## Background
Rack servers run from two or more mains power supplies that share the load, so that one can fail and be replaced while the server keeps running. A server maker needs such a module: a CRPS redundant power supply that turns mains into 12 V and slides into a bay at the back of the server.

## Goals
- Deliver 12 V at 108 A from 200 to 240 V AC or 240 V DC, and 1,000 W from 100 to 127 V AC.
- Hold the output for 10 ms at full load after the mains fails.
- Come out by hand, without tools, with a thumb force under 20 N. It must not come out while its mains plug is fitted.
- Weigh no more than 1.0 kg.

## Constraints
- Volume: 100,000 a year.
- Case in its bay: 73.5 wide, 40 high and 185 mm long, within 0.5 mm. Parts behind the bay may project 32 mm.
- Card edge: 2 x 25 contacts at 2.54 mm on a 1.57 mm board. It projects 11.2 mm, with its underside 8.5 mm above the case's underside.
- The bay has a slot in its left wall, seen from the card edge, 10 to 30 mm above the floor. Its retaining edge lies 174 mm from the case's card-edge end. Engage it by at least 2 mm and hold a 100 N pull.
- Earth the case to the bay's roof by contacts that reach at least 0.5 mm above the 40 mm outline.
- Mains arrives by a cord with an IEC 60320 C13 connector.
- Air enters at the card edge at up to 40 °C and leaves at the mains end, at most 20 K warmer. Duty is continuous.
- Loads: 100 N pull to withdraw the module, 60 N on the mains inlet.
- No opening in front of a moving fan may be wider than 5 mm.
- Safety to IEC 62368-1, with an earthed case.

The designer's answer:

## What 1,300 W asks of a 40 mm bay
At 12 V and 108 A the output is 1,296 W. I estimate 110 W of loss at full load. A 20 K rise needs 110 / (1.13 × 1,005 × 0.020) = 4.8 l/s of air at 40 °C; I plan for 15 K, which is 6.5 l/s.

At 100 V, 1,000 W is 10 A before any loss, so the real current passes the 10 A international rating of a C14 inlet. I choose one rated 15 A. On 100 to 127 V the cord and its C13 connector must be rated 15 A too, or they may overheat; the label says so.

For hold-up, an 820 µF, 420 V capacitor runs at about 393 V. Down to 340 V it gives ½ × 820 µF × (393² − 340²) = 15.9 J, or 11.3 ms at 1,410 W. I set the converter's lower limit at 320 V, to cover a capacitor that is 20% low. The can is 30 mm across and 50 mm long, so it lies down.

## The card edge sits too high for the main board
The simplest layout makes the card edge part of the main board. That board's top would then be at 8.5 + 1.57 = 10.1 mm. The main transformer and the boost choke are each 31.5 mm tall and would reach 41.6 mm, outside the bay.

So the main board sits at 3.9 mm, with its top at 5.5 mm, and a small card-edge board stands 3.0 mm above it. The tall parts now end at 37.0 mm, 0.4 mm below the cover's insulation.

The current must climb between the boards. Pins of 0.5 mm carry about 1 A each at 5 A/mm², so over a hundred would be needed each way. Four tinned copper posts of 4 mm do it instead, two for each pole: 54 A / 12.6 mm² = 4.3 A/mm². A 2 x 8 pin header carries the signals.

## A 40 mm fan in a 40 mm bay
A 40 mm fan between two 0.8 mm sheets would make 41.6 mm. A 38 mm frame would fit but loses 10% of the area. I keep the 40 mm fan and notch floor and cover round it. The sheet body is 39 mm high, and a ramp in the cover leads the bay's roof over the 1 mm step.

Air enters through fifteen grille openings, about 1,200 mm² in all. It leaves through a 0.5 mm guard with two rings of slots 4.2 mm wide. The guard and the handle's lugs leave about 550 mm², so the outlet is the tighter end.

## A live heat sink inside two liners
Five power devices share one aluminium extrusion along the right wall. Their losses add to 15 + 17 + 5 + 2 × 6 = 49 W at worst. Eight fins, 7.9 mm long over 83 mm, give about 10,500 mm².

Earthing the sink would leave little more than a thin pad between the mains switches and earth. I tie it to the mains side's return instead and line the case. The base's polycarbonate film is 0.25 mm thick. The cover's is 0.4 mm, because it lies open in the gaps round the grounding spring. Elsewhere earthed steel covers it: a window there would save under 1 g and let fingers touch the film. Along the right wall, beside the sink, the two films lap by 2 mm in height.

At the output end, two copper bars with fins spread the rectifiers' heat into the incoming air.

## A latch that the plug can block
The lane between left wall and inlet is less than 9 mm wide. A pivoted lever would need a pivot and a separate spring there. One hardened stainless leaf, 13 × 0.8 mm, does both jobs. Two teeth folded from it pass through the wall and stand 2.8 mm proud. At 2.3 mm, 2 mm of engagement would leave only 0.3 mm for the case's side play, and a bay that takes cases up to 74.0 mm wide gives 0.5 mm. A withdrawal pull acts outside the leaf's middle and so turns the teeth deeper into the slot.

At the thumb, 69 mm from the seat, the leaf's rate is about 1 N/mm. Four degrees of preload and the travel to free the teeth add to about 15.5 mm, hence just under 16 N. A 1.0 mm leaf would be (1.0/0.8)³ = 1.95 times as stiff and need 30 N, over the limit.

With 0.5 mm of side play the pad must still move (2.8 − 0.5) × 67 / 35 = 4.4 mm to release. A plug 16 mm wide leaves it 3.9 mm.

At the rear panel the last 0.5 mm of tooth takes the leaf 0.5 × 46 / 35 = 0.7 mm further, and a little more as it bends. The edge that stops it there therefore lies 1 mm nearer to the inlet than teeth of 2.3 mm would need. That leaves 2.2 mm of panel beside the inlet's opening, and the earth lead runs clear of the pressed leaf.

## Pulling on a panel full of holes
The rear panel is 1.0 mm S355. The handle's left lug hangs on a strip about 5.5 mm wide between outlet and inlet. With 50 N in the middle of the 32 mm between fan screws, the moment is 400 N·mm. A flat strip would reach 436 MPa, above the steel's 355. A rib 2.8 mm high, bent out with the lug, carries it. At the rib's ends the strip narrows to 3.7 mm and sees 223 MPa.

The handle is 3 mm stainless wire. A 100 N pull at its middle gives at most 100 × 29.6 / 4 = 740 N·mm, or 279 MPa, which suits cold-drawn wire.

## Sheet gauge and processes
Base and cover are 0.8 mm galvanised steel, about 41,000 mm² together. At 1.2 mm they would add some 130 g and take the module from 890 g past 1.0 kg.

At 100,000 a year the sheet pieces, latch, grounding spring and rectifier bars come from progressive dies. That asks for one thickness in each piece, corner reliefs and formed collars for threads. The thumb pad is moulded over the latch, which needs draft. The handle is bent wire with flattened ends. The posts are cold headed, the sink is extruded and sawn, and films and labels are cut on steel-rule dies. Fan, inlet, wound parts, semiconductors and fasteners are bought.

## Order of assembly
1. Press five standoffs into the base, then stick in its liner and two rubber pads.
2. Build guard, fan, handle and lamp onto the rear panel and screw it in. Rivet in the latch.
3. Screw the power devices to the sink before soldering, so that their leads carry no strain.
4. Slide the boards in from the card-edge end and lower them 3 mm. They cannot drop in: the board's edge is 35 mm from the centreline, and the base's hooks reach in to 34.25 mm.
5. Screw down the boards and earth lead. Push the mains leads onto the inlet outside the panel, then snap it in.
6. Drop the cover in, slide it 5 mm under three hooks, and screw it shut. Add the label and seal.

## Check against the brief
- **Output, 108 A and 1,000 W at low line:** to be tested. The posts run at 4.3 A/mm². Low line depends on the 15 A rating of inlet and cord. 240 V DC is to be tested too: the fuse is rated for it, but the inlet's maker must still confirm DC.
- **Hold-up, 10 ms:** to be tested. It is 11.3 ms to 340 V, but 9.0 ms with a capacitor 20% low. Ripple at 50 Hz, 1,410 / (4π × 50 × 656 µF × 393) = 9 V, can also lower the start to 384 V. The rest comes from below 340 V, as the converter is set to hold 12 V down to 320 V: ½ × 656 µF × (384² − 320²) = 14.8 J, or 10.5 ms. Its resonant choke must be tested at that higher current.
- **Release under 20 N, no tools:** to be tested; estimated just under 16 N.
- **Blocked by the plug:** to be tested with slim plugs. With 0.5 mm of side play the teeth come free after 4.4 mm, 0.5 mm more than the 3.9 mm that the plug leaves. Teeth 2.3 mm proud could come free after 1.8 × 67 / 35 = 3.4 mm.
- **Mass:** 890 g as modelled, against 1.0 kg. Rectifiers, small capacitors, other surface-mounted parts and solder aren't in that sum; they must be weighed and stay under 110 g together.
- **Case size:** met, 73.5 × 40 × 185 mm over the fan.
- **Rear projection:** met, 27.7 mm at the thumb pad and 24.3 mm at the open handle.
- **Card edge:** board met, 1.57 mm thick, 8.5 mm up and 11.2 mm out. The 2 x 25 contacts have yet to be drawn; they need 25 × 2.54 = 63.5 mm of its 65.6 mm width.
- **Bay slot:** engagement met; with 0.5 mm of side play it is 2.8 − 0.5 = 2.3 mm. Position met: the teeth lie 11 to 29 mm up and end 0.1 mm short of the retaining edge. The 100 N hold is to be tested.
- **Earth contacts:** met; four spring fingers reach 0.9 mm above the outline.
- **Mains connector:** met, C14 inlet.
- **Air, 20 K:** to be tested. The fan gives 14 l/s in free air, but the outlet is tight.
- **100 N on the handle, 60 N on the inlet:** to be tested. The weak spot is the 1.55 mm web above the inlet opening.
- **Fan openings:** met, 4.2 mm.
- **IEC 62368-1:** to be tested.
- **Volume:** the processes suit 100,000 a year; the assembly line's cycle time is still to be worked out.

The handle's opening is 26.6 mm wide, enough for one finger. That keeps it over the outlet, but leaves open whether users can pull 100 N with one finger. If they can't, the handle must be wider.

design.py (build123d, millimetres) builds the pieces and their assembly, and ends with product, the parts list, where each made piece names the folder of its shop programs. Its other words: bodies: what moves as one, the first standing still; joins: how the copies of a body hold; joints: a tree, each at 0 in the pose drawn; holds_by: the pair that keeps a setting, or hand, or load; stops: copies that meet at the end of a range; cables: drawn only; order: each copy with the way it comes from, and how far; show: about six seconds of the product at work; part_of: the larger machine; limbs: a latch, tab or flap that bends as part of its piece; yearly: how many are made in a year; spec: the ratings, loads, sizes and flows of such a product; tools: tool points with their payload. Part 1 of 2:

FILE: design.py
"""Hot-swap CRPS server power module, 1300 W: 12 V at 108 A from mains."""
from math import degrees, atan2, radians, tan

from build123d import *


# Case. y = 0 is the card-edge end, y = L the inlet end.
W, L, H = 73.5, 185, 39  # CRPS
T, BEND_R = 0.8, 0.8
OUTER, INNER, FLANGE_IN = W / 2, W / 2 - T, W / 2 - 2 * T  # faces of the walls, and of the flanges inside them
BEND = BEND_R + T  # what a square bend takes
RELIEF = 0.9
LEFT_WALL_H, FLANGE_Z = 37, 29.5
RIGHT_WALL_H = 38  # it leaves a rim above its top countersink
PLAY = 0.3  # between pressings, and round what they hold
PANEL_T, PANEL_Z, PANEL_FAN = 1, 0.9, 39.6  # the rear panel is higher behind the fan
PANEL_Y = L - PANEL_T
COVER_END = PANEL_Y - PLAY
HOOK_Y, HOOK_NOTCH, HOOK_W, HOOK_IN = (7.5, 60, 134.5), 10, 4.6, 2.5
GRILLE_Z, GRILLE_W, GRILLE_COLS, GRILLE_ROWS, BAR = 13.7, 67, 5, 3, 1.1
GRILLE_TOP = 36.5  # the openings keep one thickness from the fold
EAR_TOP, EAR_L = 22.3, 10
RECESS_AT, RECESS_W, RECESS_L, RECESS_R, RECESS_DEPTH = (5.2, 66), 53.5, 100.5, 2, 0.4
LABEL_AT, LABEL_W, LABEL_L, LABEL_T = (6.9, 68.2), 49.6, 95.6, 0.1
SEAL_AT, SEAL_D = (-29.1, 179), 10.3
RAMP_Y, RAMP_L = 151.3, 3.9
TONGUE_X, TONGUE_W, TONGUE_Y, TONGUE_DROP = -17.3, 8.6, 181.2, 1.5
EAR_SCREW, LID_SCREW, RIGHT_SCREW = (6, 18), (152, 33.3), (152, 20)  # y, z
FLANGE_SCREW, LEFT_SCREW = (56, 32.8), (177, 6.4)  # y, z
FLOOR_SCREW, ROOF_SCREW, PANEL_TAB_W = (-10.2, 177), SEAL_AT, 8  # x, y
COVER_SCREWS = [(1, *EAR_SCREW), (-1, *EAR_SCREW), (1, *LID_SCREW), (-1, *FLANGE_SCREW)]  # side, y, z
PANEL_SCREWS = [(1, *RIGHT_SCREW), (-1, *LEFT_SCREW)]
CASE_SCREWS = COVER_SCREWS + PANEL_SCREWS
M3, M3_CLEAR, SINK_D, COLLAR_H = 3, 3.4, 4.6, 1
LINER_T, LINER_LOW, LINER_H = 0.25, 8.5, 29
LID_LINER_T, LID_LINER_Z, LINER_END = 0.4, 27, RIGHT_SCREW[0] - 5  # thick enough to be touched; its flanges lap the base's liner
BOARD_PADS = [(3.5, 78), (8, 112)]  # under the heavy middle of the main board

# Grounding spring
FINGER_X, FINGER_W, SPRING_T, SPRING_R = (-12.8, -4.6, 4.6, 12.8), 4.4, 0.2, 2
WINDOW_Y, WINDOW_W, WINDOW_L = 135, 5.6, 12.6
CREST_Y, CREST_Z = 135.8, 41.1
STAKES, STAKE_D, STAKE_H, STAKE_HEAD = [(-8.8, 123.2), (8.8, 123.2)], 2.2, 0.6, 3.6

# Fan, inlet, lamp and handle
FAN, FAN_L, FAN_HOLES, FAN_X, FAN_NOTCH = 40, 28, 32, 14.3, 39.6  # fan 40
GUARD_T, GUARD_W, GUARD_WEB, GUARD_RINGS = 0.5, 39, 0.8, [(14, 18.2, 16), (9, 13.2, 12)]  # inner and outer radius, slots
FAN_Y, FAN_Z = PANEL_Y - GUARD_T - FAN_L, FAN / 2
FAN_SCREWS = [(FAN_X + i * FAN_HOLES / 2, FAN_Z + j * FAN_HOLES / 2) for i in (-1, 1) for j in (-1, 1)]
FAN_HOLE, FAN_SCREW_D, OUTLET_D = 3.5, 4, 36
INLET_X, INLET_Z, INLET_W, INLET_H, INLET_PROUD = -17, 21, 20, 27.5, 5  # IEC 60320 C14
INLET_PINS, INLET_TAB_Y = {"L": (2, 7), "N": (2, -7), "E": (-2, 0)}, -21  # IEC 60320 C14
QUICK_W, QUICK_T, FLAG_L, FLAG_T = 4.8, 0.8, 7.5, 3.6  # quick-connect tab 4.8 x 0.8, and its flag receptacle
LAMP_X, LAMP_Z = -32, 33  # above the thumb pad, where no plug hides it
EYE_X, EYE_W, EYE_L = -22, 9, 9  # takes the tie that retains the cord
PIVOT_Y, PIVOT_D, PIVOT_TAIL, LUG_X, LUG_W, RIB_W, RIB_H = L + 4.8, 3, 2, 16.7, 9, 21, 2.8
WIRE, HANDLE_REACH, HANDLE_R, HANDLE_EYE, HANDLE_FLAT = 3, 18, 6, 3, 7.5
HANDLE_X = LUG_X - PANEL_T - PLAY - 0.2 * WIRE

# Latch, along the left wall. Its own origin lies on the leaf's outer face, at the kink.
LATCH_Y, LATCH_Z, LATCH_W, LATCH_ROOT, LATCH_R, LATCH_PRELOAD = 139, 20, 13, 20, 1.2, 4  # preload in degrees
SEAT_L, SEAT_W, SEAT_R, SEAT_H, RIVET_D = 17, 9, 2, 1.2, 3
LATCH_X = -INNER + SEAT_H
LATCH_LEAN = degrees(atan2(SEAT_H, L - LATCH_Y))
LATCH_RIVETS = (LATCH_Y - 15, LATCH_Y - 6)
CATCH_Y, CATCH_L, CATCH_H, CATCH_Z = 174, 9, 3.9, 9
JOG_Y, JOG, LATCH_TIP, LATCH_STOP_X = 192, 5.4, 210, -29.3
PAD_L, PAD_H, PAD_T, PAD_END = 13.5, 17, 3.6, 212.5

# Boards
PCB_T, CARD_T = 1.6, 1.57  # CRPS card edge: 1.57 thick, 8.5 above the bottom
MAIN_Z, EDGE_Z = 3.9, 8.5
MAIN_TOP = MAIN_Z + PCB_T
GAP = EDGE_Z - MAIN_TOP
BOARD_W, BOARD_FRONT, MAIN_REAR, EDGE_REAR = 70, 0.6, 154.8, 9.3
TAB_W, TAB_OUT, BEVEL, BEVEL_L, FINGER_PITCH, FINGERS = 65.6, 11.2, 20, 1.1, 2.54, 25  # CRPS 2 x 25
FRONT_SCREWS = [(-31, 4.7), (31, 4.7)]
REAR_SCREWS, EARTH_AT = [(-29, 159.2), (18.5, 149.3)], (-13, 161.5)
BOARD_EAR = 4.5  # round the left rear screw
EARTH_TURN = 30  # the earth lug points past that ear
STANDOFF_D, BOARD_HOLE, PIN_PLAY, TOOTHED_T, WAVE_T, LUG_T = 5.4, 3.2, 0.3, 0.4, 0.5, 0.8
POSTS, POST_D, POST_COLLAR = [(x, 4.7) for x in (-3.8, 3, 13.3, 21.6)], 4, 5.6
POST_TOP, POST_DOME, POST_LEAD = GAP + CARD_T + 1.6, 1.5, 0.3
CARD_X, CARD_L, CARD_Y, CARD_H = -32.6, 27, 24.3, 30
HEADER_PITCH, HEADER_ROWS, HEADER_PIN = 2, (3, 5), 0.5  # rows: from the card's face, and above the main board
PIN_OUT = PCB_T + 1.2
CAN_D, CAN_L, CAN_LEAD = 30, 50, 2.5  # the bulk capacitor lies on its side, its vent toward the grille
BUS_T, BUS_W, BUS_H, BUS_WEB, BUS_LIFT = 1, 9.6, 29.5, 10, 3  # the rectifiers' bars
BUS_REACH, BUS_STEP = (9, 16), 17.5  # their fins are longer above the capacitors

# Heat sink, along the right wall, in the lane of air beside the transformer. It is on the primary's return, inside both liners
SINK_X, SINK_Y, SINK_L, SINK_H, SPINE, FIN_TIP = 21.3, 61.5, 83, 31, 4.5, 33.7
FIN_T, FIN_PITCH, FINS, FOOT_X, FOOT_H, SINK_CLEAR = 1, 2.9, 4, 28, 4.6, 2.6  # fins in each of two banks
BANK_H, BANK_GAP = (FINS - 1) * FIN_PITCH + FIN_T, 3.3
DEVICE_Z, INSULATOR_T = SINK_H - BANK_H - BANK_GAP / 2, 0.3  # the screws' holes run out between the banks
CLAMPED = {"Switch": 5, "Boost MOSFET": 5, "Bridge": 3.5, "Boost diode": 1.3}  # thickness under the screw: TO-247, GBU, TO-220
SINK_SCREWS = [((FOOT_X + FIN_TIP) / 2, y) for y in (SINK_Y + 8, SINK_Y + SINK_L - 8)]
DEVICE_X, DEVICE_HOLE, WAFER_HEAD = SINK_X - INSULATOR_T, 3.6, (6, 1.3)

# Leads of the bought parts that stand on the main board: x, y, diameter, and the length of a flat tab
LEADS = {
    "Main transformer": [(-5.5, 13.5, 1.6), (-14.5, 13.5, 1.6), *[(x, -13, 2.5, 9) for x in (-5.3, 6.2, 18.5)]],
    "Standby transformer": [(1.5, 7, 0.7), (8, 7, 0.7), (-8, 7, 0.7), (-5, 7, 0.7), (6, -7.5, 0.9), (1, -7.5, 0.9)],
    "Gate transformer": [(-4.5, -2.5, 0.6), (-4.5, 2.5, 0.6), (4.5, -5, 0.6), (4.5, -2.5, 0.6), (4.5, 2.5, 0.6), (4.5, 5, 0.6)],
    "Filter choke": [(-4, -6.5, 1.3), (4, -6.5, 1.3), (-4, 6.5, 1.3), (4, 6.5, 1.3)],
    "Boost choke": [(-5, 10, 1.4), (5, -10, 1.4)],
    "Resonant choke": [(6, 0, 1.6), (0, -7, 1.6)],
    "Output choke": [(0, 2, 2, 8), (0, -2, 2, 8)],
    "Rectifier bar": [(0, 0, BUS_T / 0.8, 5)],
    "Bulk capacitor": [(5, 0, 1.5), (-5, 0, 1.5)],
    "Fuse": [(0, 0, 1), (0, -7, 1)],
    **dict.fromkeys(("Switch", "Boost MOSFET"), [(-2.7, 5.45, 1.2), (-2.7, 0, 1.2), (-2.7, -5.45, 1.2)]),
    "Boost diode": [(-2.7, 2.54, 0.9), (-2.7, -2.54, 0.9)],
    "Bridge": [(-2, y, 1.2) for y in (7.62, 2.54, -2.54, -7.62)],
    "Power post": [(0, 0, POST_D)],
    "Stacking header": [((i - 3.5) * HEADER_PITCH, y, HEADER_PIN) for i in range(8) for y in (-1, 1)],
    "Card header": [(x, (i - 5.5) * HEADER_PITCH, HEADER_PIN) for i in range(12) for x in HEADER_ROWS],
}
MOUNTED = {  # reference: piece, x, y
    "T1": ("Main transformer", 9.5, 47.5), "T2": ("Standby transformer", -24.2, 48.2), "T3": ("Gate transformer", 5.1, 91.7),
    "L1": ("Filter choke", -12, 143), "L2": ("Filter choke", 7.5, 143), "L3": ("Boost choke", 4.3, 114.5), "L4": ("Resonant choke", 5.1, 74),
    "L5": ("Output choke", 4.2, 28.3), "C1": ("Bulk capacitor", -19.6, 115.5), "F1": ("Fuse", -28.3, 138.5),
    "Q1": ("Boost MOSFET", DEVICE_X, 114.5), "Q2": ("Switch", DEVICE_X, 86.5), "Q3": ("Switch", DEVICE_X, 70),
    "D1": ("Bridge", DEVICE_X, 134), "D2": ("Boost diode", DEVICE_X, 100.5),
    "HS1": ("Rectifier bar", 15.5, 30.5), "HS2": ("Rectifier bar", 28, 30.5),
    **{f"P{i}": ("Power post", *at) for i, at in enumerate(POSTS, 1)},
    "J2": ("Stacking header", -17.6, 4.7),
    "J3": ("Card header", CARD_X + PCB_T, CARD_Y),
}
ON_SINK = [(piece, y) for piece, _, y in MOUNTED.values() if piece in CLAMPED]
DEVICE_Y = [y for _, y in ON_SINK]
MAINS_PADS, MAINS_HOLE = {"L": (-28.3, 144.5), "N": (-28.3, 151.5)}, 1.8
FAN_PLUG, LAMP_PLUG, LEAD_D = (6.5, 19), (8, 12), 1.3  # on the control board

BELOW, ABOVE = (Align.CENTER, Align.CENTER, Align.MAX), (Align.CENTER, Align.CENTER, Align.MIN)
CUT = Mode.SUBTRACT


def sheet(points, t=T, r=BEND_R):
    """Sketches bent sheet about its middle line."""
    with BuildLine() as middle:
        FilletPolyline(points, radius=r + t / 2)
    trace(middle.edges(), line_width=t)


def span(u0, u1, v0, v1, mode=Mode.ADD):
    """Sketches a rectangle between its four sides."""
    Polygon((u0, v0), (u1, v0), (u1, v1), (u0, v1), align=None, mode=mode)


def across(y):
    """The x, z plane at y; it looks toward the card edge."""
    return Plane.XZ.offset(-y)


def side_at(side, x, y, z):
    """A place on a side face, looking out of the case."""
    return Location((side * x, y, z), (0, side * 90, 0))


def emboss(plane, w, l, r, h):
    """Presses a flat w x l, h deep with walls at 45 degrees, into the face that plane lies on."""
    for depth, mode in ((T, Mode.ADD), (0, CUT)):
        with BuildSketch(plane.offset(-depth - h)) as flat:
            RectangleRounded(w, l, r)
        extrude(flat.sketch, h, taper=-45, mode=mode)


def collars(places, d=M3, h=COLLAR_H, t=T):
    """Draws a collar through the sheet under each place."""
    with Locations(*places):
        Cylinder((d + t) / 2, t + h, align=BELOW)
        Cylinder(d / 2, t + h, align=BELOW, mode=CUT)


def leads(piece, top=0.0, length=PIN_OUT):
    """Adds a bought part's leads, down from top."""
    with Locations((0, 0, -length)):
        for x, y, d, *tab in LEADS[piece]:
            with Locations((x, y)):
                Box(tab[0] - d / 2, d * 0.8, length + top, align=ABOVE) if tab else Cylinder(d / 2, length + top, align=ABOVE)


def lead_holes(references):
    """Sketches the holes that these parts' leads pass."""
    for piece, x0, y0 in map(MOUNTED.get, references):
        for x, y, d, *tab in LEADS[piece]:
            with Locations((x0 + x, y0 + y)):
                SlotOverall(tab[0] + PIN_PLAY, d + PIN_PLAY, mode=CUT) if tab else Circle((d + PIN_PLAY) / 2, mode=CUT)


# ---- Case
def make_base():
    mid = OUTER - T / 2
    with BuildPart() as base:
        with BuildSketch(Plane.XZ):
            sheet([(-mid, LEFT_WALL_H), (-mid, T / 2), (mid, T / 2), (mid, RIGHT_WALL_H)])
        extrude(amount=-L)
        with BuildSketch(*[across(y + PLAY) for y in HOOK_Y]):  # hooks that the cover slides under
            sheet([(-mid, LEFT_WALL_H), (-mid, H - T / 2), (HOOK_IN - OUTER, H - T / 2)])
        extrude(amount=-HOOK_W)
        with BuildSketch():
            span(FAN_X - FAN_NOTCH / 2, FAN_X + FAN_NOTCH / 2 - 0.9, FAN_Y - PLAY, L)
            with Locations(*FRONT_SCREWS, *REAR_SCREWS, EARTH_AT):
                Circle(STANDOFF_D / 2)
        extrude(amount=T, mode=CUT)
        emboss(Plane((-OUTER, sum(LATCH_RIVETS) / 2, LATCH_Z), (0, 1, 0), (-1, 0, 0)), SEAT_L, SEAT_W, SEAT_R, SEAT_H)  # the latch's seat
        with BuildSketch(Plane.YZ.offset(-OUTER)):
            with Locations(*[(y, LATCH_Z) for y in LATCH_RIVETS]):
                Circle(RIVET_D / 2 + 0.05)
            with Locations(*[(CATCH_Y - CATCH_L / 2 - PLAY, LATCH_Z + s * (CATCH_Z - 0.7)) for s in (-1, 1)]):
                RectangleRounded(CATCH_L + 1.6, 2.4, 0.5)
        extrude(amount=SEAT_H + T, mode=CUT)
        with Locations(*[side_at(s, OUTER, y, z) for s, y, z in CASE_SCREWS], Location(FLOOR_SCREW, (180, 0, 0))):
            CounterSinkHole(M3_CLEAR / 2, SINK_D / 2, T, 90)
    return base.part


def make_cover(staked=True):
    top, mid, free = H - T / 2, INNER - T / 2, INNER - BEND - T / 2
    notch = FAN_X - FAN_NOTCH / 2, FAN_X + FAN_NOTCH / 2
    with BuildPart() as cover:
        with BuildSketch(across(BEND + RELIEF)):
            sheet([(-mid, FLANGE_Z), (-mid, top), (mid, top), (mid, FLANGE_Z)])
        extrude(amount=BEND + RELIEF - COVER_END)
        with BuildSketch(Plane.YZ):  # the grille folds down from the top
            sheet([(BEND + RELIEF, top), (T / 2, top), (T / 2, GRILLE_Z)])
        extrude(amount=INNER - 0.1, both=True)
        with Locations((-INNER, BEND + RELIEF / 2, H), (INNER, BEND + RELIEF / 2, H)):
            Box(2 * (INNER - free), RELIEF, T, align=BELOW, mode=CUT)
        with Locations((-INNER, T / 2, EAR_TOP + RELIEF), (INNER, T / 2, EAR_TOP + RELIEF)):
            Box(2 * BEND, T, EAR_TOP + RELIEF - GRILLE_Z, align=BELOW, mode=CUT)
        with BuildSketch(Plane.XY.offset(GRILLE_Z)):  # its two ears
            sheet([(-mid, EAR_L), (-mid, T / 2), (mid, T / 2), (mid, EAR_L)])
        extrude(amount=EAR_TOP - GRILLE_Z)
        pitch_x, pitch_z = (GRILLE_W + BAR) / GRILLE_COLS, (GRILLE_TOP - GRILLE_Z - 0.2) / GRILLE_ROWS
        with BuildSketch(Plane.XZ):
            with Locations((0, GRILLE_TOP - (GRILLE_ROWS * pitch_z - BAR) / 2)), GridLocations(pitch_x, pitch_z, GRILLE_COLS, GRILLE_ROWS):
                RectangleRounded(pitch_x - BAR, pitch_z - BAR, 0.4)
        extrude(amount=-T, mode=CUT)
        with BuildSketch(Plane.XY.offset(H)):
            span(*notch, RAMP_Y - 0.5, L)
            span(TONGUE_X - TONGUE_W / 2 - RELIEF, TONGUE_X + TONGUE_W / 2 + RELIEF, TONGUE_Y - 1, L)
            with Locations(*[(x, WINDOW_Y) for x in FINGER_X]):
                RectangleRounded(WINDOW_W, WINDOW_L, 0.4)
        extrude(amount=-T, mode=CUT)
        with BuildSketch(Plane.YZ.offset(notch[0] + RELIEF)):  # the ramp leads the bay's roof over the fan
            sheet([(RAMP_Y - 0.5, top), (RAMP_Y, top), (RAMP_Y + RAMP_L, FAN - T / 2)])
        extrude(amount=notch[1] - notch[0] - 2 * RELIEF)
        with BuildSketch(Plane.YZ.offset(TONGUE_X)):  # the tongue enters the rear panel
            sheet([(TONGUE_Y - 1, top), (TONGUE_Y, top), (TONGUE_Y + TONGUE_DROP, top - TONGUE_DROP), (L - 0.1, top - TONGUE_DROP)])
        extrude(amount=TONGUE_W / 2, both=True)
        with BuildSketch(Plane.YZ.offset(-INNER)):  # L-slots for the base's hooks
            for y in HOOK_Y:
                span(y, y + HOOK_NOTCH, H - BEND - 0.1, H)
                span(y + HOOK_NOTCH / 2, y + HOOK_NOTCH, FLANGE_Z, H)
        extrude(amount=HOOK_IN - T + PLAY + 0.1, mode=CUT)
        emboss(Plane((*RECESS_AT, H)), RECESS_W, RECESS_L, RECESS_R, RECESS_DEPTH)
        collars([side_at(s, INNER, y, z) for s, y, z in COVER_SCREWS])
        with Locations((*ROOF_SCREW, H)):
            CounterSinkHole(M3_CLEAR / 2, SINK_D / 2, T, 90)
        collars([(x, y, H) for x, y in STAKES], STAKE_D, RECESS_DEPTH if staked else STAKE_H)
        if staked:  # the two small collars are flared over the grounding spring
            with BuildSketch(Plane.XY.offset(H - T - SPRING_T)), Locations(*STAKES):
                Circle(STAKE_HEAD / 2)
                Circle(STAKE_D / 2, mode=CUT)
            extrude(amount=SPRING_T - RECESS_DEPTH)
    return cover.part

def make_rear_panel():
    t, bend = PANEL_T, PANEL_T + BEND_R
    mid, y, free = INNER - t / 2, L - t / 2, INNER - bend
    right, left = (LINER_LOW + 0.5, FLANGE_Z - 1.5), (PANEL_Z + t, LATCH_Z - CATCH_Z - 1)  # z of the two side tabs
    with BuildPart() as panel:
        with BuildSketch(across(L)):
            span(PLAY - INNER, INNER - PLAY, PANEL_Z, H)
            with Locations((FAN_X, FAN_Z)):
                RectangleRounded(FAN - 3, PANEL_FAN, 0.5)
            span(free, INNER, right[0] - t, right[1] + t, CUT)
            span(free, INNER, 0, 2 * T, CUT)
            span(-INNER, -free, 0, LATCH_Z, CUT)
            with Locations((FLOOR_SCREW[0], T), (ROOF_SCREW[0], H - T)):
                Rectangle(PANEL_TAB_W + 2 * t, 2 * bend, mode=CUT)
            span(-INNER, LATCH_STOP_X, LATCH_Z - CATCH_Z - PLAY, LATCH_Z + CATCH_Z + PLAY, CUT)  # its edge stops the latch
            with Locations((INLET_X, INLET_Z)):
                RectangleRounded(INLET_W + 0.2, INLET_H + 0.2, 0.5, mode=CUT)
            with Locations((TONGUE_X, H - T / 2 - TONGUE_DROP)):
                Rectangle(TONGUE_W + 2 * PLAY, T + 2 * PLAY, mode=CUT)
            span(EYE_X - EYE_W / 2 - t, EYE_X + EYE_W / 2 + t, 0, PANEL_Z + bend, CUT)
            with Locations((LAMP_X, LAMP_Z)):
                Circle(1.55, mode=CUT)
            with Locations(*FAN_SCREWS):
                Circle(FAN_SCREW_D / 2 + 0.15, mode=CUT)
            with Locations((FAN_X, FAN_Z)):
                Circle(OUTLET_D / 2, mode=CUT)
                Rectangle(2 * (LUG_X + BEND_R), RIB_W + 2 * t, mode=CUT)
        extrude(amount=t)
        with BuildSketch(Plane.YZ.offset(EYE_X)):  # the eye for the cord's tie
            sheet([(y, PANEL_Z + bend + 0.2), (y, PANEL_Z + t / 2), (L + EYE_L, PANEL_Z + t / 2)], t)
        extrude(amount=EYE_W / 2, both=True)
        with BuildSketch(Plane.XY.offset(PANEL_Z)), Locations((EYE_X, L + EYE_L - 3)):
            RectangleRounded(EYE_W - 4, 2, 0.5)
        extrude(amount=t, mode=CUT)
        for screw, face, inward in ((FLOOR_SCREW, T, 1), (ROOF_SCREW, H - T, -1)):  # these tabs take the pull of handle and cord into floor and cover
            with BuildSketch(Plane.YZ.offset(screw[0])):
                sheet([(y, face + inward * (bend + 0.2)), (y, face + inward * t / 2), (screw[1] - 4.5, face + inward * t / 2)], t)
            extrude(amount=PANEL_TAB_W / 2, both=True)
        collars([Location((*FLOOR_SCREW, T), (180, 0, 0)), (*ROOF_SCREW, H - T)], t=t)
        for (side, *screw), (z0, z1) in zip(PANEL_SCREWS, (right, left)):
            with BuildSketch(Plane.XY.offset(z0)):
                sheet([(side * (free - 0.2), y), (side * mid, y), (side * mid, screw[0] - 4.5)], t)
            extrude(amount=z1 - z0)
            collars([side_at(side, INNER, *screw)], t=t)
            x = FAN_X + side * (LUG_X - t / 2)
            for end, width in ((L + RIB_H, RIB_W), (PIVOT_Y, LUG_W)):  # the handle's lug is bent out of the outlet, on a rib from screw to screw
                with BuildSketch(Plane.XY.offset(FAN_Z)):
                    sheet([(FAN_X + side * (OUTLET_D / 2 + 0.5), y), (x, y), (x, end)], t)
                extrude(amount=width / 2, both=True)
            with Locations(side_at(1, x, PIVOT_Y, FAN_Z)):
                Cylinder(LUG_W / 2, t)
                Cylinder(PIVOT_TAIL / 2 + 0.05, t, mode=CUT)
    return panel.part

def make_fan_guard():
    """Two rings of slots, clamped between fan and panel."""
    with BuildPart() as guard:
        with BuildSketch():
            RectangleRounded(GUARD_W, GUARD_W, (GUARD_W - FAN_HOLES) / 2)
            for inner, outer, slots in GUARD_RINGS:
                Circle(outer, mode=CUT)
                with PolarLocations((inner + outer) / 2, slots, 45):
                    Rectangle(outer - inner + GUARD_WEB, GUARD_WEB)
                Circle(inner)
            fillet([v for v in vertices() if Vector(v).length < GUARD_W / 2], GUARD_T)
            with GridLocations(FAN_HOLES, FAN_HOLES, 2, 2):
                Circle(FAN_SCREW_D / 2 + 0.15, mode=CUT)
        extrude(amount=GUARD_T)
    return guard.part


def make_ground_spring():
    z, (x, y) = H - T - SPRING_T / 2, STAKES[1]
    near, far = WINDOW_Y - WINDOW_L / 2, WINDOW_Y + WINDOW_L / 2
    with BuildPart() as spring:
        with BuildSketch(Plane.XY.offset(H - T)):
            with Locations((0, y)):
                RectangleRounded(2 * FINGER_X[-1] + FINGER_W + 2, 7.6, 0.8)
            with Locations(*STAKES):
                Circle((STAKE_D + T) / 2 + 0.03, mode=CUT)
        extrude(amount=-SPRING_T)
        with BuildSketch(*[Plane.YZ.offset(x) for x in FINGER_X]):  # each tip is tucked under the cover
            sheet([(y + 3, z), (near + 0.3, z), (CREST_Y, CREST_Z), (far - 0.7, z), (far + 1.7, z)], SPRING_T, SPRING_R)
        extrude(amount=FINGER_W / 2, both=True)
    return spring.part


def make_latch():
    jog, tip, catch = JOG_Y - LATCH_Y, LATCH_TIP - LATCH_Y, CATCH_Y - LATCH_Y
    root = Plane(Rot(0, 0, -LATCH_LEAN))
    with BuildPart() as latch:
        with BuildSketch():
            sheet([tuple(root.from_local_coords((T / 2, -LATCH_ROOT)))[:2], (T / 2, 0), (T / 2, jog), (T / 2 + JOG, jog + JOG * 0.8), (T / 2 + JOG, tip)], r=LATCH_R)
        extrude(amount=LATCH_W / 2, both=True)
        with BuildSketch(across(catch)):  # two teeth, square behind and ramped in front
            sheet([(-CATCH_H, CATCH_Z - T / 2), (T / 2, CATCH_Z - T / 2), (T / 2, T / 2 - CATCH_Z), (-CATCH_H, T / 2 - CATCH_Z)], r=LATCH_R)
        extrude(amount=CATCH_L)
        with BuildSketch():
            Polygon((-T, catch - CATCH_L), (-CATCH_H, catch - 1.5), (-CATCH_H, catch - CATCH_L), align=None)
        extrude(amount=CATCH_Z, both=True, mode=CUT)
        with Locations(root), Locations(*[side_at(1, T / 2, y - LATCH_Y, 0) for y in LATCH_RIVETS]):
            Cylinder(RIVET_D / 2 + 0.05, 2 * T, mode=CUT)
        with Locations(side_at(1, JOG + T / 2, tip - 5, 0)):  # keys the thumb pad
            Cylinder(2, T, mode=CUT)
    return latch.part


def make_thumb_pad():
    with BuildPart() as pad:
        with BuildSketch(Plane.YZ.offset(JOG + T / 2)), Locations((PAD_END - LATCH_Y - PAD_L / 2, 0)):
            RectangleRounded(PAD_L, PAD_H, 2.5)
        extrude(amount=PAD_T / 2, both=True, taper=3)
        fillet(pad.faces().filter_by(Plane.YZ).edges(), 0.8)
        with Locations((JOG + T / 2 - PAD_T / 2 + 0.3, PAD_END - LATCH_Y - PAD_L / 2, 0)), GridLocations(1, 3, 1, 3):  # ribs for the thumb
            Cylinder(0.7, PAD_H - 6)
        add(make_latch(), mode=CUT)
    return pad.part


def make_handle():
    neck = HANDLE_EYE - HANDLE_FLAT
    with BuildPart() as handle:
        with BuildLine(Plane.XZ) as path:
            FilletPolyline((-HANDLE_X, neck - 1.2 * WIRE), (-HANDLE_X, -HANDLE_REACH), (HANDLE_X, -HANDLE_REACH), (HANDLE_X, neck - 1.2 * WIRE), radius=HANDLE_R)
        with BuildSketch(Plane((-HANDLE_X, 0, neck - 1.2 * WIRE))):
            Circle(WIRE / 2)
        sweep(path=path.line)
        for x in (-HANDLE_X, HANDLE_X):  # the ends are hammered flat and pierced
            with BuildSketch(Plane((x, 0, neck - 1.2 * WIRE))):
                Circle(WIRE / 2)
            with BuildSketch(Plane((x, 0, neck))) as flat:
                Rectangle(0.4 * WIRE, 1.96 * WIRE)
            loft()
            extrude(flat.sketch, HANDLE_FLAT)
        Cylinder(PIVOT_D / 2 + 0.1, 3 * HANDLE_X, rotation=(0, 90, 0), mode=CUT)
    return handle.part


def make_base_liner():
    x, z = INNER - LINER_T / 2, T + LINER_T / 2
    with BuildPart() as liner:
        with BuildSketch(across(0.4)):
            sheet([(-x, LINER_H), (-x, z), (x, z), (x, LINER_H)], LINER_T, BEND_R)
        extrude(amount=0.4 - MAIN_REAR)
        for side, end in ((-1, LATCH_Y - LATCH_ROOT - 3), (1, LINER_END)):  # the walls are low beside ears, latch and panel
            with BuildSketch(Plane.YZ.offset(side * x)):
                span(0, EAR_L + 0.5, LINER_LOW, H)
                span(end, L, LINER_LOW, H)
            extrude(amount=LINER_T, both=True, mode=CUT)
        with BuildSketch(), Locations(*FRONT_SCREWS, REAR_SCREWS[1]):
            Circle(STANDOFF_D / 2 + 0.2)
        extrude(amount=2 * T, mode=CUT)
    return liner.part


def make_cover_liner():
    """A channel that is stuck to the label recess and to both flanges, and closes the cover's windows."""
    x, z = FLANGE_IN - LID_LINER_T / 2, H - T - RECESS_DEPTH - LID_LINER_T / 2
    with BuildPart() as liner:
        with BuildSketch(across(EAR_L + 2)):
            sheet([(-x, LID_LINER_Z), (-x, z), (x, z), (x, LID_LINER_Z)], LID_LINER_T)
        extrude(amount=EAR_L + 2 - LINER_END)
        with BuildSketch(Plane.YZ.offset(-FLANGE_IN)):  # notches pass the hooks and a screw
            span(0, HOOK_Y[0] + HOOK_NOTCH + 1, 0, H)
            span(FLANGE_SCREW[0] - 3, HOOK_Y[1] + HOOK_NOTCH + 1, 0, H)
            span(HOOK_Y[2] + HOOK_NOTCH / 2 - 1, L, 0, H)
        extrude(amount=BEND_R + LID_LINER_T + 0.1, mode=CUT)
    return liner.part


def make_label():
    with BuildPart() as label:
        with BuildSketch():
            RectangleRounded(LABEL_W, LABEL_L, RECESS_R)
        extrude(amount=LABEL_T)
    return label.part


def make_seal():
    with BuildPart() as seal:
        Cylinder(SEAL_D / 2, LABEL_T, align=ABOVE)
    return seal.part


# ---- Boards and what carries their current and heat
def make_main_board():
    with BuildPart() as board:
        with BuildSketch():
            span(-BOARD_W / 2, BOARD_W / 2, BOARD_FRONT, MAIN_REAR)
            span(-BOARD_W / 2, REAR_SCREWS[0][0] + BOARD_EAR, MAIN_REAR, REAR_SCREWS[0][1] + BOARD_EAR)
            fillet(vertices(), 1)
            with Locations(*FRONT_SCREWS, *REAR_SCREWS, *SINK_SCREWS):
                Circle(BOARD_HOLE / 2, mode=CUT)
            with Locations(*MAINS_PADS.values()):
                Circle(MAINS_HOLE / 2, mode=CUT)
            lead_holes(MOUNTED)
        extrude(amount=PCB_T)
    return board.part


def make_edge_board():
    with BuildPart() as board:
        with BuildSketch():
            span(-BOARD_W / 2, BOARD_W / 2, BOARD_FRONT, EDGE_REAR)
            span(-TAB_W / 2, TAB_W / 2, -TAB_OUT, BOARD_FRONT)
            fillet(vertices(), 1)
            with Locations(*FRONT_SCREWS):
                Circle(BOARD_HOLE / 2, mode=CUT)
            lead_holes(["P1", "P2", "P3", "P4", "J2"])
        extrude(amount=CARD_T)
        with BuildSketch(Plane.YZ):
            for z, way in ((0, 1), (CARD_T, -1)):
                Polygon((-TAB_OUT, z), (BEVEL_L - TAB_OUT, z), (-TAB_OUT, z + way * BEVEL_L * tan(radians(BEVEL))), align=None)
        extrude(amount=TAB_W, both=True, mode=CUT)
    return board.part


def make_control_board():
    with BuildPart() as card:
        with BuildSketch():
            RectangleRounded(CARD_L, CARD_H, 1, align=(Align.CENTER, Align.MIN))
            with Locations(*[(y, row) for row, y, _ in LEADS["Card header"]]):
                Circle((HEADER_PIN + PIN_PLAY) / 2, mode=CUT)
        extrude(amount=PCB_T)
    return card.part


def make_rectifier_bar():
    """Soldered in at the rectifiers' drains; its two fins stand along the air's way."""
    x, (low, high) = (BUS_W - BUS_T) / 2, BUS_REACH
    with BuildPart() as bar:
        with BuildSketch(Plane.XY.offset(BUS_LIFT)):
            sheet([(-x, -high), (-x, 0), (x, 0), (x, -high)], BUS_T)
        extrude(amount=BUS_H - BUS_LIFT)
        with BuildSketch(Plane.YZ):
            span(-BUS_T - BEND_R, BUS_T, BUS_WEB, BUS_H)
            span(-high, -low, 0, BUS_STEP)
        extrude(amount=BUS_W, both=True, mode=CUT)
        Box(BUS_W - 2 * (BUS_T + BEND_R + 0.2), BUS_T, BUS_LIFT, align=ABOVE)
        leads("Rectifier bar")
    return bar.part


def make_power_post():
    with BuildPart() as post:
        Cylinder(POST_COLLAR / 2, GAP, align=ABOVE)
        leads("Power post", POST_TOP)
        fillet(post.edges().sort_by(Axis.Z)[-1], POST_DOME)
        chamfer(post.edges().sort_by(Axis.Z)[0], POST_LEAD)
    return post.part


def make_heat_sink():
    with BuildPart() as sink:
        with BuildSketch(Plane.XZ):
            span(SINK_X, SINK_X + SPINE, SINK_CLEAR, SINK_H)  # it stands clear of the devices' pads
            span(SINK_X, FOOT_X, SINK_CLEAR, FOOT_H)
            span(FOOT_X, FIN_TIP, 0, FOOT_H)
            for top in (SINK_H, DEVICE_Z - BANK_GAP / 2):
                for i in range(FINS):
                    z = top - FIN_T - i * FIN_PITCH
                    span(SINK_X + SPINE, FIN_TIP, z, z + FIN_T)
            fillet(vertices(), 0.4)
        extrude(amount=-SINK_L)
        with Locations(*[side_at(-1, -SINK_X, y - SINK_Y, DEVICE_Z) for y in DEVICE_Y]):
            Hole(M3 / 2, SPINE + 0.6)
        with Locations(*[Location((x, y - SINK_Y, 0), (180, 0, 0)) for x, y in SINK_SCREWS]):
            Hole(M3 / 2, FOOT_H + 0.1)
    return sink.part


def make_thermal_pad():
    with BuildPart() as pad:
        with BuildSketch():
            RectangleRounded(SINK_L + 1, SINK_H - 2.5, 1, align=(Align.CENTER, Align.MIN))
            with Locations(*[(y - SINK_Y - SINK_L / 2, DEVICE_Z - 0.3) for y in DEVICE_Y]):
                Circle(BOARD_HOLE / 2, mode=CUT)
        extrude(amount=INSULATOR_T)
    return pad.part


# ---- Bought parts
def make_fan_frame():
    with BuildPart() as frame:
        with BuildSketch(Plane.XY, Plane.XY.offset(FAN_L - 3.5)):
            RectangleRounded(FAN, FAN, (FAN - FAN_HOLES) / 2)
        extrude(amount=3.5)
        with BuildSketch():
            Circle(FAN / 2 - 0.1)
            for angle in (-45, 45):
                SlotCenterToCenter(FAN_HOLES * 2**0.5, FAN - FAN_HOLES - 0.1, rotation=angle)
        extrude(amount=FAN_L)
        Hole(FAN / 2 - 1.2)
        with GridLocations(FAN_HOLES, FAN_HOLES, 2, 2):
            Hole(FAN_HOLE / 2)
        with BuildSketch():  # motor and its struts, on the outlet side
            Circle(9.5)
            for angle in (-45, 45):
                Rectangle(FAN - 2, 1.5, rotation=angle)
        extrude(amount=5)
        Cylinder(4, 20, align=ABOVE)
    return frame.part


def make_fan_rotor():
    with BuildPart() as rotor:
        with Locations((0, 0, 16)):
            with PolarLocations(12, 5):
                Box(14, 0.9, 22, rotation=(42, 0, 0))
            Cylinder(FAN / 2 - 1.8, 20, mode=Mode.INTERSECT)
            Cylinder(9.5, 21)
        fillet(rotor.edges().sort_by(Axis.Z)[-1], 2)
        Cylinder(4.03, 20.05, align=ABOVE, mode=CUT)
    return rotor.part


def make_inlet():
    """IEC 60320 C14, upright; its origin lies on the panel's outer face."""
    floor = INLET_PROUD - 17
    with BuildPart() as inlet:
        with BuildSketch(Plane.XZ):
            RectangleRounded(INLET_W + 3, INLET_H + 3.5, 2)
        extrude(amount=-INLET_PROUD)
        with BuildSketch(Plane.XZ):
            RectangleRounded(INLET_W, INLET_H, 1)
        extrude(amount=2.5 - floor)
        with BuildSketch(*[Plane.XY.offset(s * (INLET_H / 2 - 3)) for s in (-1, 1)]):  # four snap barbs
            for s in (-1, 1):
                Polygon((s * INLET_W / 2, -PANEL_T), (s * (INLET_W / 2 + 0.6), -PANEL_T), (s * INLET_W / 2, -PANEL_T - 4), align=None)
        extrude(amount=2, both=True)
        with BuildSketch(across(floor)) as recess:
            Rectangle(16.3, 24.25)
            chamfer(recess.vertices().group_by(Axis.X)[0], 4.8)
        extrude(amount=floor - INLET_PROUD, mode=CUT)
        for pole, (x, z) in INLET_PINS.items():
            for section, length in (((4, 2), 15 if pole == "E" else 12), ((QUICK_W, QUICK_T), INLET_TAB_Y - floor)):
                with BuildSketch(across(floor)), Locations((x, z)):
                    Rectangle(*section)
                extrude(amount=-length)
    return inlet.part


def make_receptacle():
    """An insulated flag receptacle; its origin lies on the tip of the tab."""
    with BuildPart() as flag:
        with BuildSketch(across(-FLAG_T)):
            RectangleRounded(QUICK_W + 2.2, FLAG_T + 0.4, 0.8)
        extrude(amount=-FLAG_T - 6.2)
        with Locations(side_at(-1, 0, -FLAG_T / 2 + 0.2, 0)):
            Cylinder(FLAG_T / 2, FLAG_L, align=ABOVE)
        Box(QUICK_W, 7, QUICK_T, align=(Align.CENTER, Align.MIN, Align.CENTER), mode=CUT)
    return flag.part


def pq_core(piece, w, d, h, coil):
    """A ferrite core with its taped winding, on a pin plate."""
    with BuildPart() as core:
        with BuildSketch():
            RectangleRounded(w, coil, 2)
        extrude(amount=1.5)
        with BuildSketch(Plane.XY.offset(1.5)):
            Rectangle(w, d)
            with Locations((0, -d / 2), (0, d / 2)):
                Rectangle(d * 0.55, d * 0.55, rotation=45, mode=CUT)
        extrude(amount=h)
        with Locations((0, 0, 1.5 + h / 2)):
            Cylinder(coil / 2, h * 0.66)
        leads(piece)
    return core.part


def ring_choke(piece, d, w):
    """A wound ring that stands along the air's way, on a pin plate."""
    with BuildPart() as choke:
        with BuildSketch(Plane.YZ), Locations((0, d / 2 + 0.5)):
            Circle(d / 2)
            Circle(d / 6, mode=CUT)
        extrude(amount=w / 2, both=True)
        fillet(choke.edges().filter_by(GeomType.CIRCLE), d / 8)
        Box(w, d * 0.8, 1.5, align=ABOVE)
        leads(piece)
    return choke.part


def power_device(piece, w, h, hole_down, *body):
    """A package with its back on x = 0 and its screw hole at the heat sink's height; body: thickness and height below a tab."""
    foot = DEVICE_Z + hole_down - h
    with BuildPart() as device:
        for t, high in ((CLAMPED[piece], h), *body):
            with Locations((-t / 2, 0, foot)):
                Box(t, w, high, align=ABOVE)
        with Locations(side_at(1, 0, 0, DEVICE_Z)):
            Hole(DEVICE_HOLE / 2)
        leads(piece, foot)
    return device.part


def make_main_transformer():
    x, y, _, tab = LEADS["Main transformer"][-1]
    with BuildPart() as transformer:
        add(pq_core("Main transformer", 35, 26, 30, 31))
        with BuildSketch():  # the secondary's straps are led out sideways, in a terminal block
            span(0, x + tab / 2, y - 2.4, y + 2.4)
        extrude(amount=4)
    return transformer.part


def make_standby_transformer():
    return pq_core("Standby transformer", 20.5, 14, 16, 17.5)


def make_resonant_choke():
    with BuildPart() as choke:
        with BuildSketch():
            RectangleRounded(17.5, 20.5, 2)
        extrude(amount=1.5)
        Box(14, 20.5, 17.5, align=ABOVE)
        with Locations((0, 0, 4.5)):
            Cylinder(8.7, 10, align=ABOVE)
        leads("Resonant choke")
    return choke.part


def make_output_choke():
    with BuildPart() as choke:
        Box(10, 6.8, 16, align=ABOVE)
        fillet(choke.edges().filter_by(Axis.Z), 0.5)
        leads("Output choke")
    return choke.part


def make_gate_transformer():
    with BuildPart() as transformer:
        Box(12.5, 12.5, 11, align=ABOVE)
        fillet(transformer.edges().filter_by(Axis.Z), 1.5)
        leads("Gate transformer")
    return transformer.part


def make_filter_choke():
    return ring_choke("Filter choke", 22, 10.5)


def make_boost_choke():
    return ring_choke("Boost choke", 31, 15.5)

def make_bulk_capacitor():
    """It lies in a cradle; its origin is where its bent leads enter the board."""
    axis = CAN_D / 2 + 0.3
    with BuildPart() as can:
        with Locations(Location((0, -CAN_LEAD, axis), (90, 0, 0))):
            Cylinder(CAN_D / 2, CAN_L, align=ABOVE)
        fillet(can.edges().filter_by(GeomType.CIRCLE), 1)
        with Locations((0, -CAN_LEAD - CAN_L / 2)):
            Box(CAN_D / 2, CAN_L - 10, 3, align=ABOVE)
        for x, _, d in LEADS["Bulk capacitor"]:
            with BuildLine(Plane.YZ.offset(x)) as path:
                FilletPolyline((0, 0), (0, axis), (-CAN_LEAD - 1, axis), radius=d)
            with BuildSketch(), Locations((x, 0)):
                Circle(d / 2)
            sweep(path=path.line)
        leads("Bulk capacitor")
    return can.part


def make_fuse():
    """A sleeved 5 x 20 cartridge that stands on end, its upper lead bent down beside it."""
    _, pitch, d = LEADS["Fuse"][1]
    with BuildPart() as fuse:
        Cylinder(2.9, 22, align=ABOVE)
        with BuildLine(Plane.YZ) as path:
            FilletPolyline((0, 21), (0, 25), (pitch, 25), (pitch, 0), radius=2)
        with BuildSketch(Plane.XY.offset(21)):
            Circle(d / 2)
        sweep(path=path.line)
        leads("Fuse")
    return fuse.part


def make_switch():
    return power_device("Switch", 15.9, 21, 6.2)  # TO-247


def make_boost_diode():
    return power_device("Boost diode", 10.2, 15.6, 2.8, (4.5, 9))  # TO-220, isolated tab


def make_bridge():
    return power_device("Bridge", 22, 18.5, 3.7)  # GBU


def make_stacking_header():
    with BuildPart() as header:
        Box(8 * HEADER_PITCH, 2 * HEADER_PITCH, GAP, align=ABOVE)
        leads("Stacking header", GAP + CARD_T + 1)
    return header.part


def make_card_header():
    """Right-angle pins, down into the main board and back through the card."""
    with BuildPart() as header:
        with Locations((sum(HEADER_ROWS) / 2, 0, 0)):
            Box(2 * HEADER_PITCH, 12 * HEADER_PITCH, 1.5, align=ABOVE)
        for row, y, d in LEADS["Card header"]:
            with BuildSketch(across(y)):
                span(row - d / 2, row + d / 2, -PIN_OUT, row + d / 2)
                span(-PCB_T - 0.8, row, row - d / 2, row + d / 2)
            extrude(amount=d / 2, both=True)
    return header.part


def ring(outside, inside, h):
    with BuildPart() as part:
        Cylinder(outside / 2, h, align=ABOVE)
        Hole(inside / 2)
    return part.part


def make_standoff():
    return ring(STANDOFF_D + 0.08, M3, MAIN_Z)


def make_spacer():
    return ring(5.5, BOARD_HOLE, GAP)


def make_earth_lug():
    with BuildPart() as lug:
        with BuildSketch():
            Circle(3)
            span(-9, 0, -1.5, 1.5)
            Circle(BOARD_HOLE / 2, mode=CUT)
        extrude(amount=LUG_T)
        with Locations(side_at(-1, 5, 0, 1.7)):
            Cylinder(1.7, 4.5, align=ABOVE)
    return lug.part


def make_toothed_washer():
    return ring(6, BOARD_HOLE, TOOTHED_T)


def make_wave_washer():
    return ring(7, BOARD_HOLE, WAVE_T)


def make_board_pad():
    with BuildPart() as pad:
        Cone(4.2, 5, 3, align=BELOW)
    return pad.part


def make_lamp():
    with BuildPart() as lamp:
        Cylinder(1.5, 5.2, align=ABOVE)
        fillet(lamp.edges().sort_by(Axis.Z)[-1], 1.4)
        Cylinder(1.9, 1, align=ABOVE)
        Box(3, 0.5, 4, align=BELOW)
    return lamp.part


def cross_recess(z, size, depth):
    with Locations((0, 0, z)):
        for angle in (0, 90):
            Box(size, size / 4.5, depth, rotation=(0, 0, angle), align=BELOW, mode=CUT)


def pan_screw(length, d=M3, head=5.6, high=2.4):
    with BuildPart() as screw:
        Cylinder(head / 2, high, align=ABOVE)
        fillet(screw.edges().sort_by(Axis.Z)[-1], high / 2)
        Cylinder(d / 2, length, align=BELOW)
        cross_recess(high, d, high * 0.6)
    return screw.part


def make_case_screw():
    with BuildPart() as screw:
        Cone(M3 / 2, SINK_D / 2 - 0.05, T - 0.05, align=BELOW)
        Cylinder(M3 / 2, 4, align=BELOW)
        cross_recess(0, 2.4, 1.2)
    return screw.part


def flat_rivet(d, grip, head):
    with BuildPart() as rivet:
        Cylinder(d / 2, grip, align=BELOW)
        with Locations((0, 0, 0.45), (0, 0, -grip - 0.45)):
            Cylinder(head / 2, 0.9)
    return rivet.part

def make_handle_rivet():
    """Its tail is set in the lug, and the handle turns on its shoulder."""
    shoulder = 0.4 * WIRE + 2 * PLAY
    with BuildPart() as rivet:
        add(flat_rivet(PIVOT_TAIL + 0.1, PANEL_T + shoulder, 3.4))
        for d, z, h in ((PIVOT_D, -PANEL_T, shoulder), (5, -PANEL_T - shoulder, 0.9)):
            with Locations((0, 0, z)):
                Cylinder(d / 2, h, align=BELOW)
    return rivet.part


def on_board(piece):
    return [Pos(x, y, MAIN_TOP) for name, x, y in MOUNTED.values() if name == piece]


def on_devices(lift):
    return [side_at(-1, CLAMPED[name] + lift - DEVICE_X, y, MAIN_TOP + DEVICE_Z) for name, y in ON_SINK]


TAB_TIPS = {pole: (INLET_X + x, L + INLET_TAB_Y, INLET_Z + z) for pole, (x, z) in INLET_PINS.items()}
LATCH_PLACE = Location((LATCH_X, LATCH_Y, LATCH_Z), (0, 0, LATCH_LEAN))
GUARD_PLACE = Location((FAN_X, PANEL_Y, FAN_Z), (90, 0, 0))
FAN_PLACE = GUARD_PLACE * Pos(0, 0, GUARD_T)
LUG_Z = MAIN_Z + TOOTHED_T
EARTH_PLACE = Location((*EARTH_AT, LUG_Z), (0, 0, -EARTH_TURN))
SEATS = [*[(*at, EDGE_Z + CARD_T) for at in FRONT_SCREWS], *[(*at, MAIN_TOP) for at in REAR_SCREWS], (*EARTH_AT, LUG_Z + LUG_T)]  # of screws in standoffs

if __name__ == "__main__":
    assembly = Compound(children=[
        Location() * make_base(),  # Base-1
        Location() * make_cover(),  # Cover-1
        Location() * make_rear_panel(),  # Rear panel-1
        GUARD_PLACE * make_fan_guard(),  # Fan guard-1
        Location() * make_ground_spring(),  # Ground spring-1
        LATCH_PLACE * make_latch(),  # Latch-1
        LATCH_PLACE * make_thumb_pad(),  # Thumb pad-1
        Pos(FAN_X, PIVOT_Y, FAN_Z) * make_handle(),  # Handle-1
        Location() * make_base_liner(),  # Base liner-1
        Location() * make_cover_liner(),  # Cover liner-1
        Pos(*LABEL_AT, H - RECESS_DEPTH) * make_label(),  # Label-1
        Pos(*SEAL_AT, H) * make_seal(),  # Seal-1
        Pos(0, 0, MAIN_Z) * make_main_board(),  # Main board-1
        Pos(0, 0, EDGE_Z) * make_edge_board(),  # Edge board-1
        Location(Plane((CARD_X, CARD_Y, MAIN_TOP), (0, 1, 0), (1, 0, 0))) * make_control_board(),  # Control board-1
        *[at * make_rectifier_bar() for at in on_board("Rectifier bar")],  # Rectifier bar
        *[at * make_power_post() for at in on_board("Power post")],  # Power post
        Pos(0, SINK_Y, MAIN_TOP) * make_heat_sink(),  # Heat sink-1
        Location(Plane((DEVICE_X, SINK_Y + SINK_L / 2, MAIN_TOP + 0.3), (0, 1, 0), (1, 0, 0))) * make_thermal_pad(),  # Thermal pad-1
        FAN_PLACE * make_fan_frame(),  # Fan frame-1
        FAN_PLACE * make_fan_rotor(),  # Fan rotor-1
        Pos(INLET_X, L, INLET_Z) * make_inlet(),  # Inlet-1
        *[Pos(at) * make_receptacle() for at in TAB_TIPS.values()],  # Receptacle
        Location((LAMP_X, PANEL_Y - 1, LAMP_Z), (-90, 0, 0)) * make_lamp(),  # Lamp-1
        *[at * make_main_transformer() for at in on_board("Main transformer")],  # Main transformer
        *[at * make_standby_transformer() for at in on_board("Standby transformer")],  # Standby transformer
        *[at * make_gate_transformer() for at in on_board("Gate transformer")],  # Gate transformer
        *[at * make_filter_choke() for at in on_board("Filter choke")],  # Filter choke
        *[at * make_boost_choke() for at in on_board("Boost choke")],  # Boost choke
        *[at * make_resonant_choke() for at in on_board("Resonant choke")],  # Resonant choke
        *[at * make_output_choke() for at in on_board("Output choke")],  # Output choke
        *[at * make_bulk_capacitor() for at in on_board("Bulk capacitor")],  # Bulk capacitor
        *[at * make_fuse() for at in on_board("Fuse")],  # Fuse
        *[at * make_switch() for at in on_board("Switch")],  # Switch
        *[at * make_switch() for at in on_board("Boost MOSFET")],  # Boost MOSFET
        *[at * make_boost_diode() for at in on_board("Boost diode")],  # Boost diode
        *[at * make_bridge() for at in on_board("Bridge")],  # Bridge
        *[at * make_stacking_header() for at in on_board("Stacking header")],  # Stacking header
        *[at * make_card_header() for at in on_board("Card header")],  # Card header
        *[Pos(at) * make_standoff() for at in (*FRONT_SCREWS, *REAR_SCREWS, EARTH_AT)],  # Standoff
        *[Pos(*at, MAIN_TOP) * make_spacer() for at in FRONT_SCREWS],  # Spacer
        *[Location((*at, T + LINER_T), (180, 0, 0)) * make_board_pad() for at in BOARD_PADS],  # Board pad
        *[Pos(at) * make_toothed_washer() for at in (*SEATS, (*EARTH_AT, MAIN_Z))],  # Toothed washer
        EARTH_PLACE * make_earth_lug(),  # Earth lug-1
        *[Pos(x, y, z + TOOTHED_T) * pan_screw(10) for x, y, z in SEATS[:2]],  # Long screw
        *[Pos(x, y, z + TOOTHED_T) * pan_screw(5) for x, y, z in SEATS[2:4]],  # Board screw
        *[Pos(x, y, z + TOOTHED_T) * pan_screw(5) for x, y, z in SEATS[4:]],  # Earth screw
        *[Location((*at, MAIN_Z), (180, 0, 0)) * pan_screw(6, M3, *WAFER_HEAD) for at in SINK_SCREWS],  # Sink screw
        *[at * make_wave_washer() for at in on_devices(0)],  # Wave washer
        *[at * pan_screw(10, M3, *WAFER_HEAD) for at in on_devices(WAVE_T)],  # Device screw
        *[Location((x, L, z), (-90, 0, 0)) * pan_screw(10, FAN_SCREW_D, 7, 2) for x, z in FAN_SCREWS],  # Fan screw
        *[side_at(s, OUTER - 0.05, y, z) * make_case_screw() for s, y, z in CASE_SCREWS],  # Case screw
        Location((*FLOOR_SCREW, 0.05), (180, 0, 0)) * make_case_screw(),  # Case screw-7
        Pos(*ROOF_SCREW, H - 0.05) * make_case_screw(),  # Case screw-8
        *[side_at(-1, OUTER - SEAT_H, y, LATCH_Z) * flat_rivet(RIVET_D + 0.1, 2 * T, 5.2) for y in LATCH_RIVETS],  # Latch rivet
        *[Pos(FAN_X, 0, 0) * side_at(s, LUG_X, PIVOT_Y, FAN_Z) * make_handle_rivet() for s in (-1, 1)],  # Handle rivet
    ])


def copies(piece, count):
    return [f"{piece}-{i}" for i in range(1, count + 1)]


def made(folder, material, finish, **more):
    return {"folder": folder, "material": material, "finish": finish, **more}


def bought(name, finish, material, grams, **more):
    return {"bought": name, "finish": finish, "material": material, "grams": grams, **more}


def thread(male, top, bottom, d=M3, pitch=0.5):
    return [{"male": male, "d": d, "pitch": pitch, "from": [0, 0, top], "to": [0, 0, bottom]}]


def on_card(plug, pin):
    """A lead's end at a plug of the control board; pins count from the plug's middle."""
    return [CARD_X + PCB_T + 4, CARD_Y + plug[0] + pin * HEADER_PITCH, MAIN_TOP + plug[1]], LEFT


def at_receptacle(pole):
    x, y, z = TAB_TIPS[pole]
    return [x - FLAG_L, y - FLAG_T / 2, z], LEFT


def at_earth_lug():
    end = Plane(EARTH_PLACE * Pos(-9.5, 0, 1.7))
    return list(end.origin), list(end.x_dir)


def cable(d, finish, *points):
    return {"d": d, "finish": finish, "through": [["case", at, way] for at, way in points]}


def harness(x, z):
    """Leads of fan and lamp, with reinforced insulation, in the corner above the bulk capacitor."""
    return [([x, 140, z], FRONT), ([x, 70, z], FRONT)]


UP, DOWN, FRONT, BACK, LEFT, RIGHT = [0, 0, 1], [0, 0, -1], [0, -1, 0], [0, 1, 0], [-1, 0, 0], [1, 0, 0]
STEEL, FAN_NAME = "galvanised steel DX51D", "fan 40 x 28 12 V 15 W 30 CFM 900 Pa, ball bearings, PWM"
DEVICES = [*copies("Switch", 2), "Boost MOSFET-1", "Bridge-1", "Boost diode-1"]
WOUND = ["Main transformer-1", "Standby transformer-1", "Gate transformer-1", *copies("Filter choke", 2), "Boost choke-1", "Resonant choke-1", "Output choke-1",
         "Bulk capacitor-1", "Fuse-1", *copies("Rectifier bar", 2)]
STACK = [*copies("Power post", 4), "Stacking header-1"]
HANDLE_SWING = [-4, 184]  # from rib to rib
LATCH_SWING = degrees(atan2(LATCH_STOP_X + FLANGE_IN, L - LATCH_Y)) - 0.05

product = {
    "name": "CRPS hot-swap server power module, 1300 W",
    "yearly": 100000,
    "part_of": "rack server",
    "pieces": {
        "Base": made("base", STEEL, "zinc steel"),
        "Cover": made("cover", STEEL, "zinc steel", set=True),
        "Rear panel": made("rear_panel", "structural steel S355", "zinc steel"),
        "Fan guard": made("fan_guard", STEEL, "zinc steel"),
        "Ground spring": made("ground_spring", "stainless spring steel 301", "stainless steel", flexible=True),
        "Latch": made("latch", "stainless steel 420", "stainless steel"),  # stamped soft, then hardened and tempered as a spring
        "Thumb pad": made("thumb_pad", "PC-ABS V0", "#2b2f6b plastic"),
        "Handle": made("handle", "stainless steel 304", "stainless steel"),  # cold-drawn wire
        "Base liner": made("base_liner", "PC V0", "black plastic", flexible=True),
        "Cover liner": made("cover_liner", "PC V0", "black plastic", flexible=True),
        "Label": made("label", "PET", "white plastic"),  # its print calls for a 15 A cord and connector on 100 to 127 V
        "Seal": made("seal", "PET", "white plastic"),
        "Main board": made("main_board", "FR4", "green plastic"),
        "Edge board": made("edge_board", "FR4", "#d9cf3a plastic"),  # the bare laminate; its mask is green
        "Control board": made("control_board", "FR4", "green plastic"),
        "Rectifier bar": made("rectifier_bar", "copper", "tin"),
        "Power post": made("power_post", "copper", "tin"),
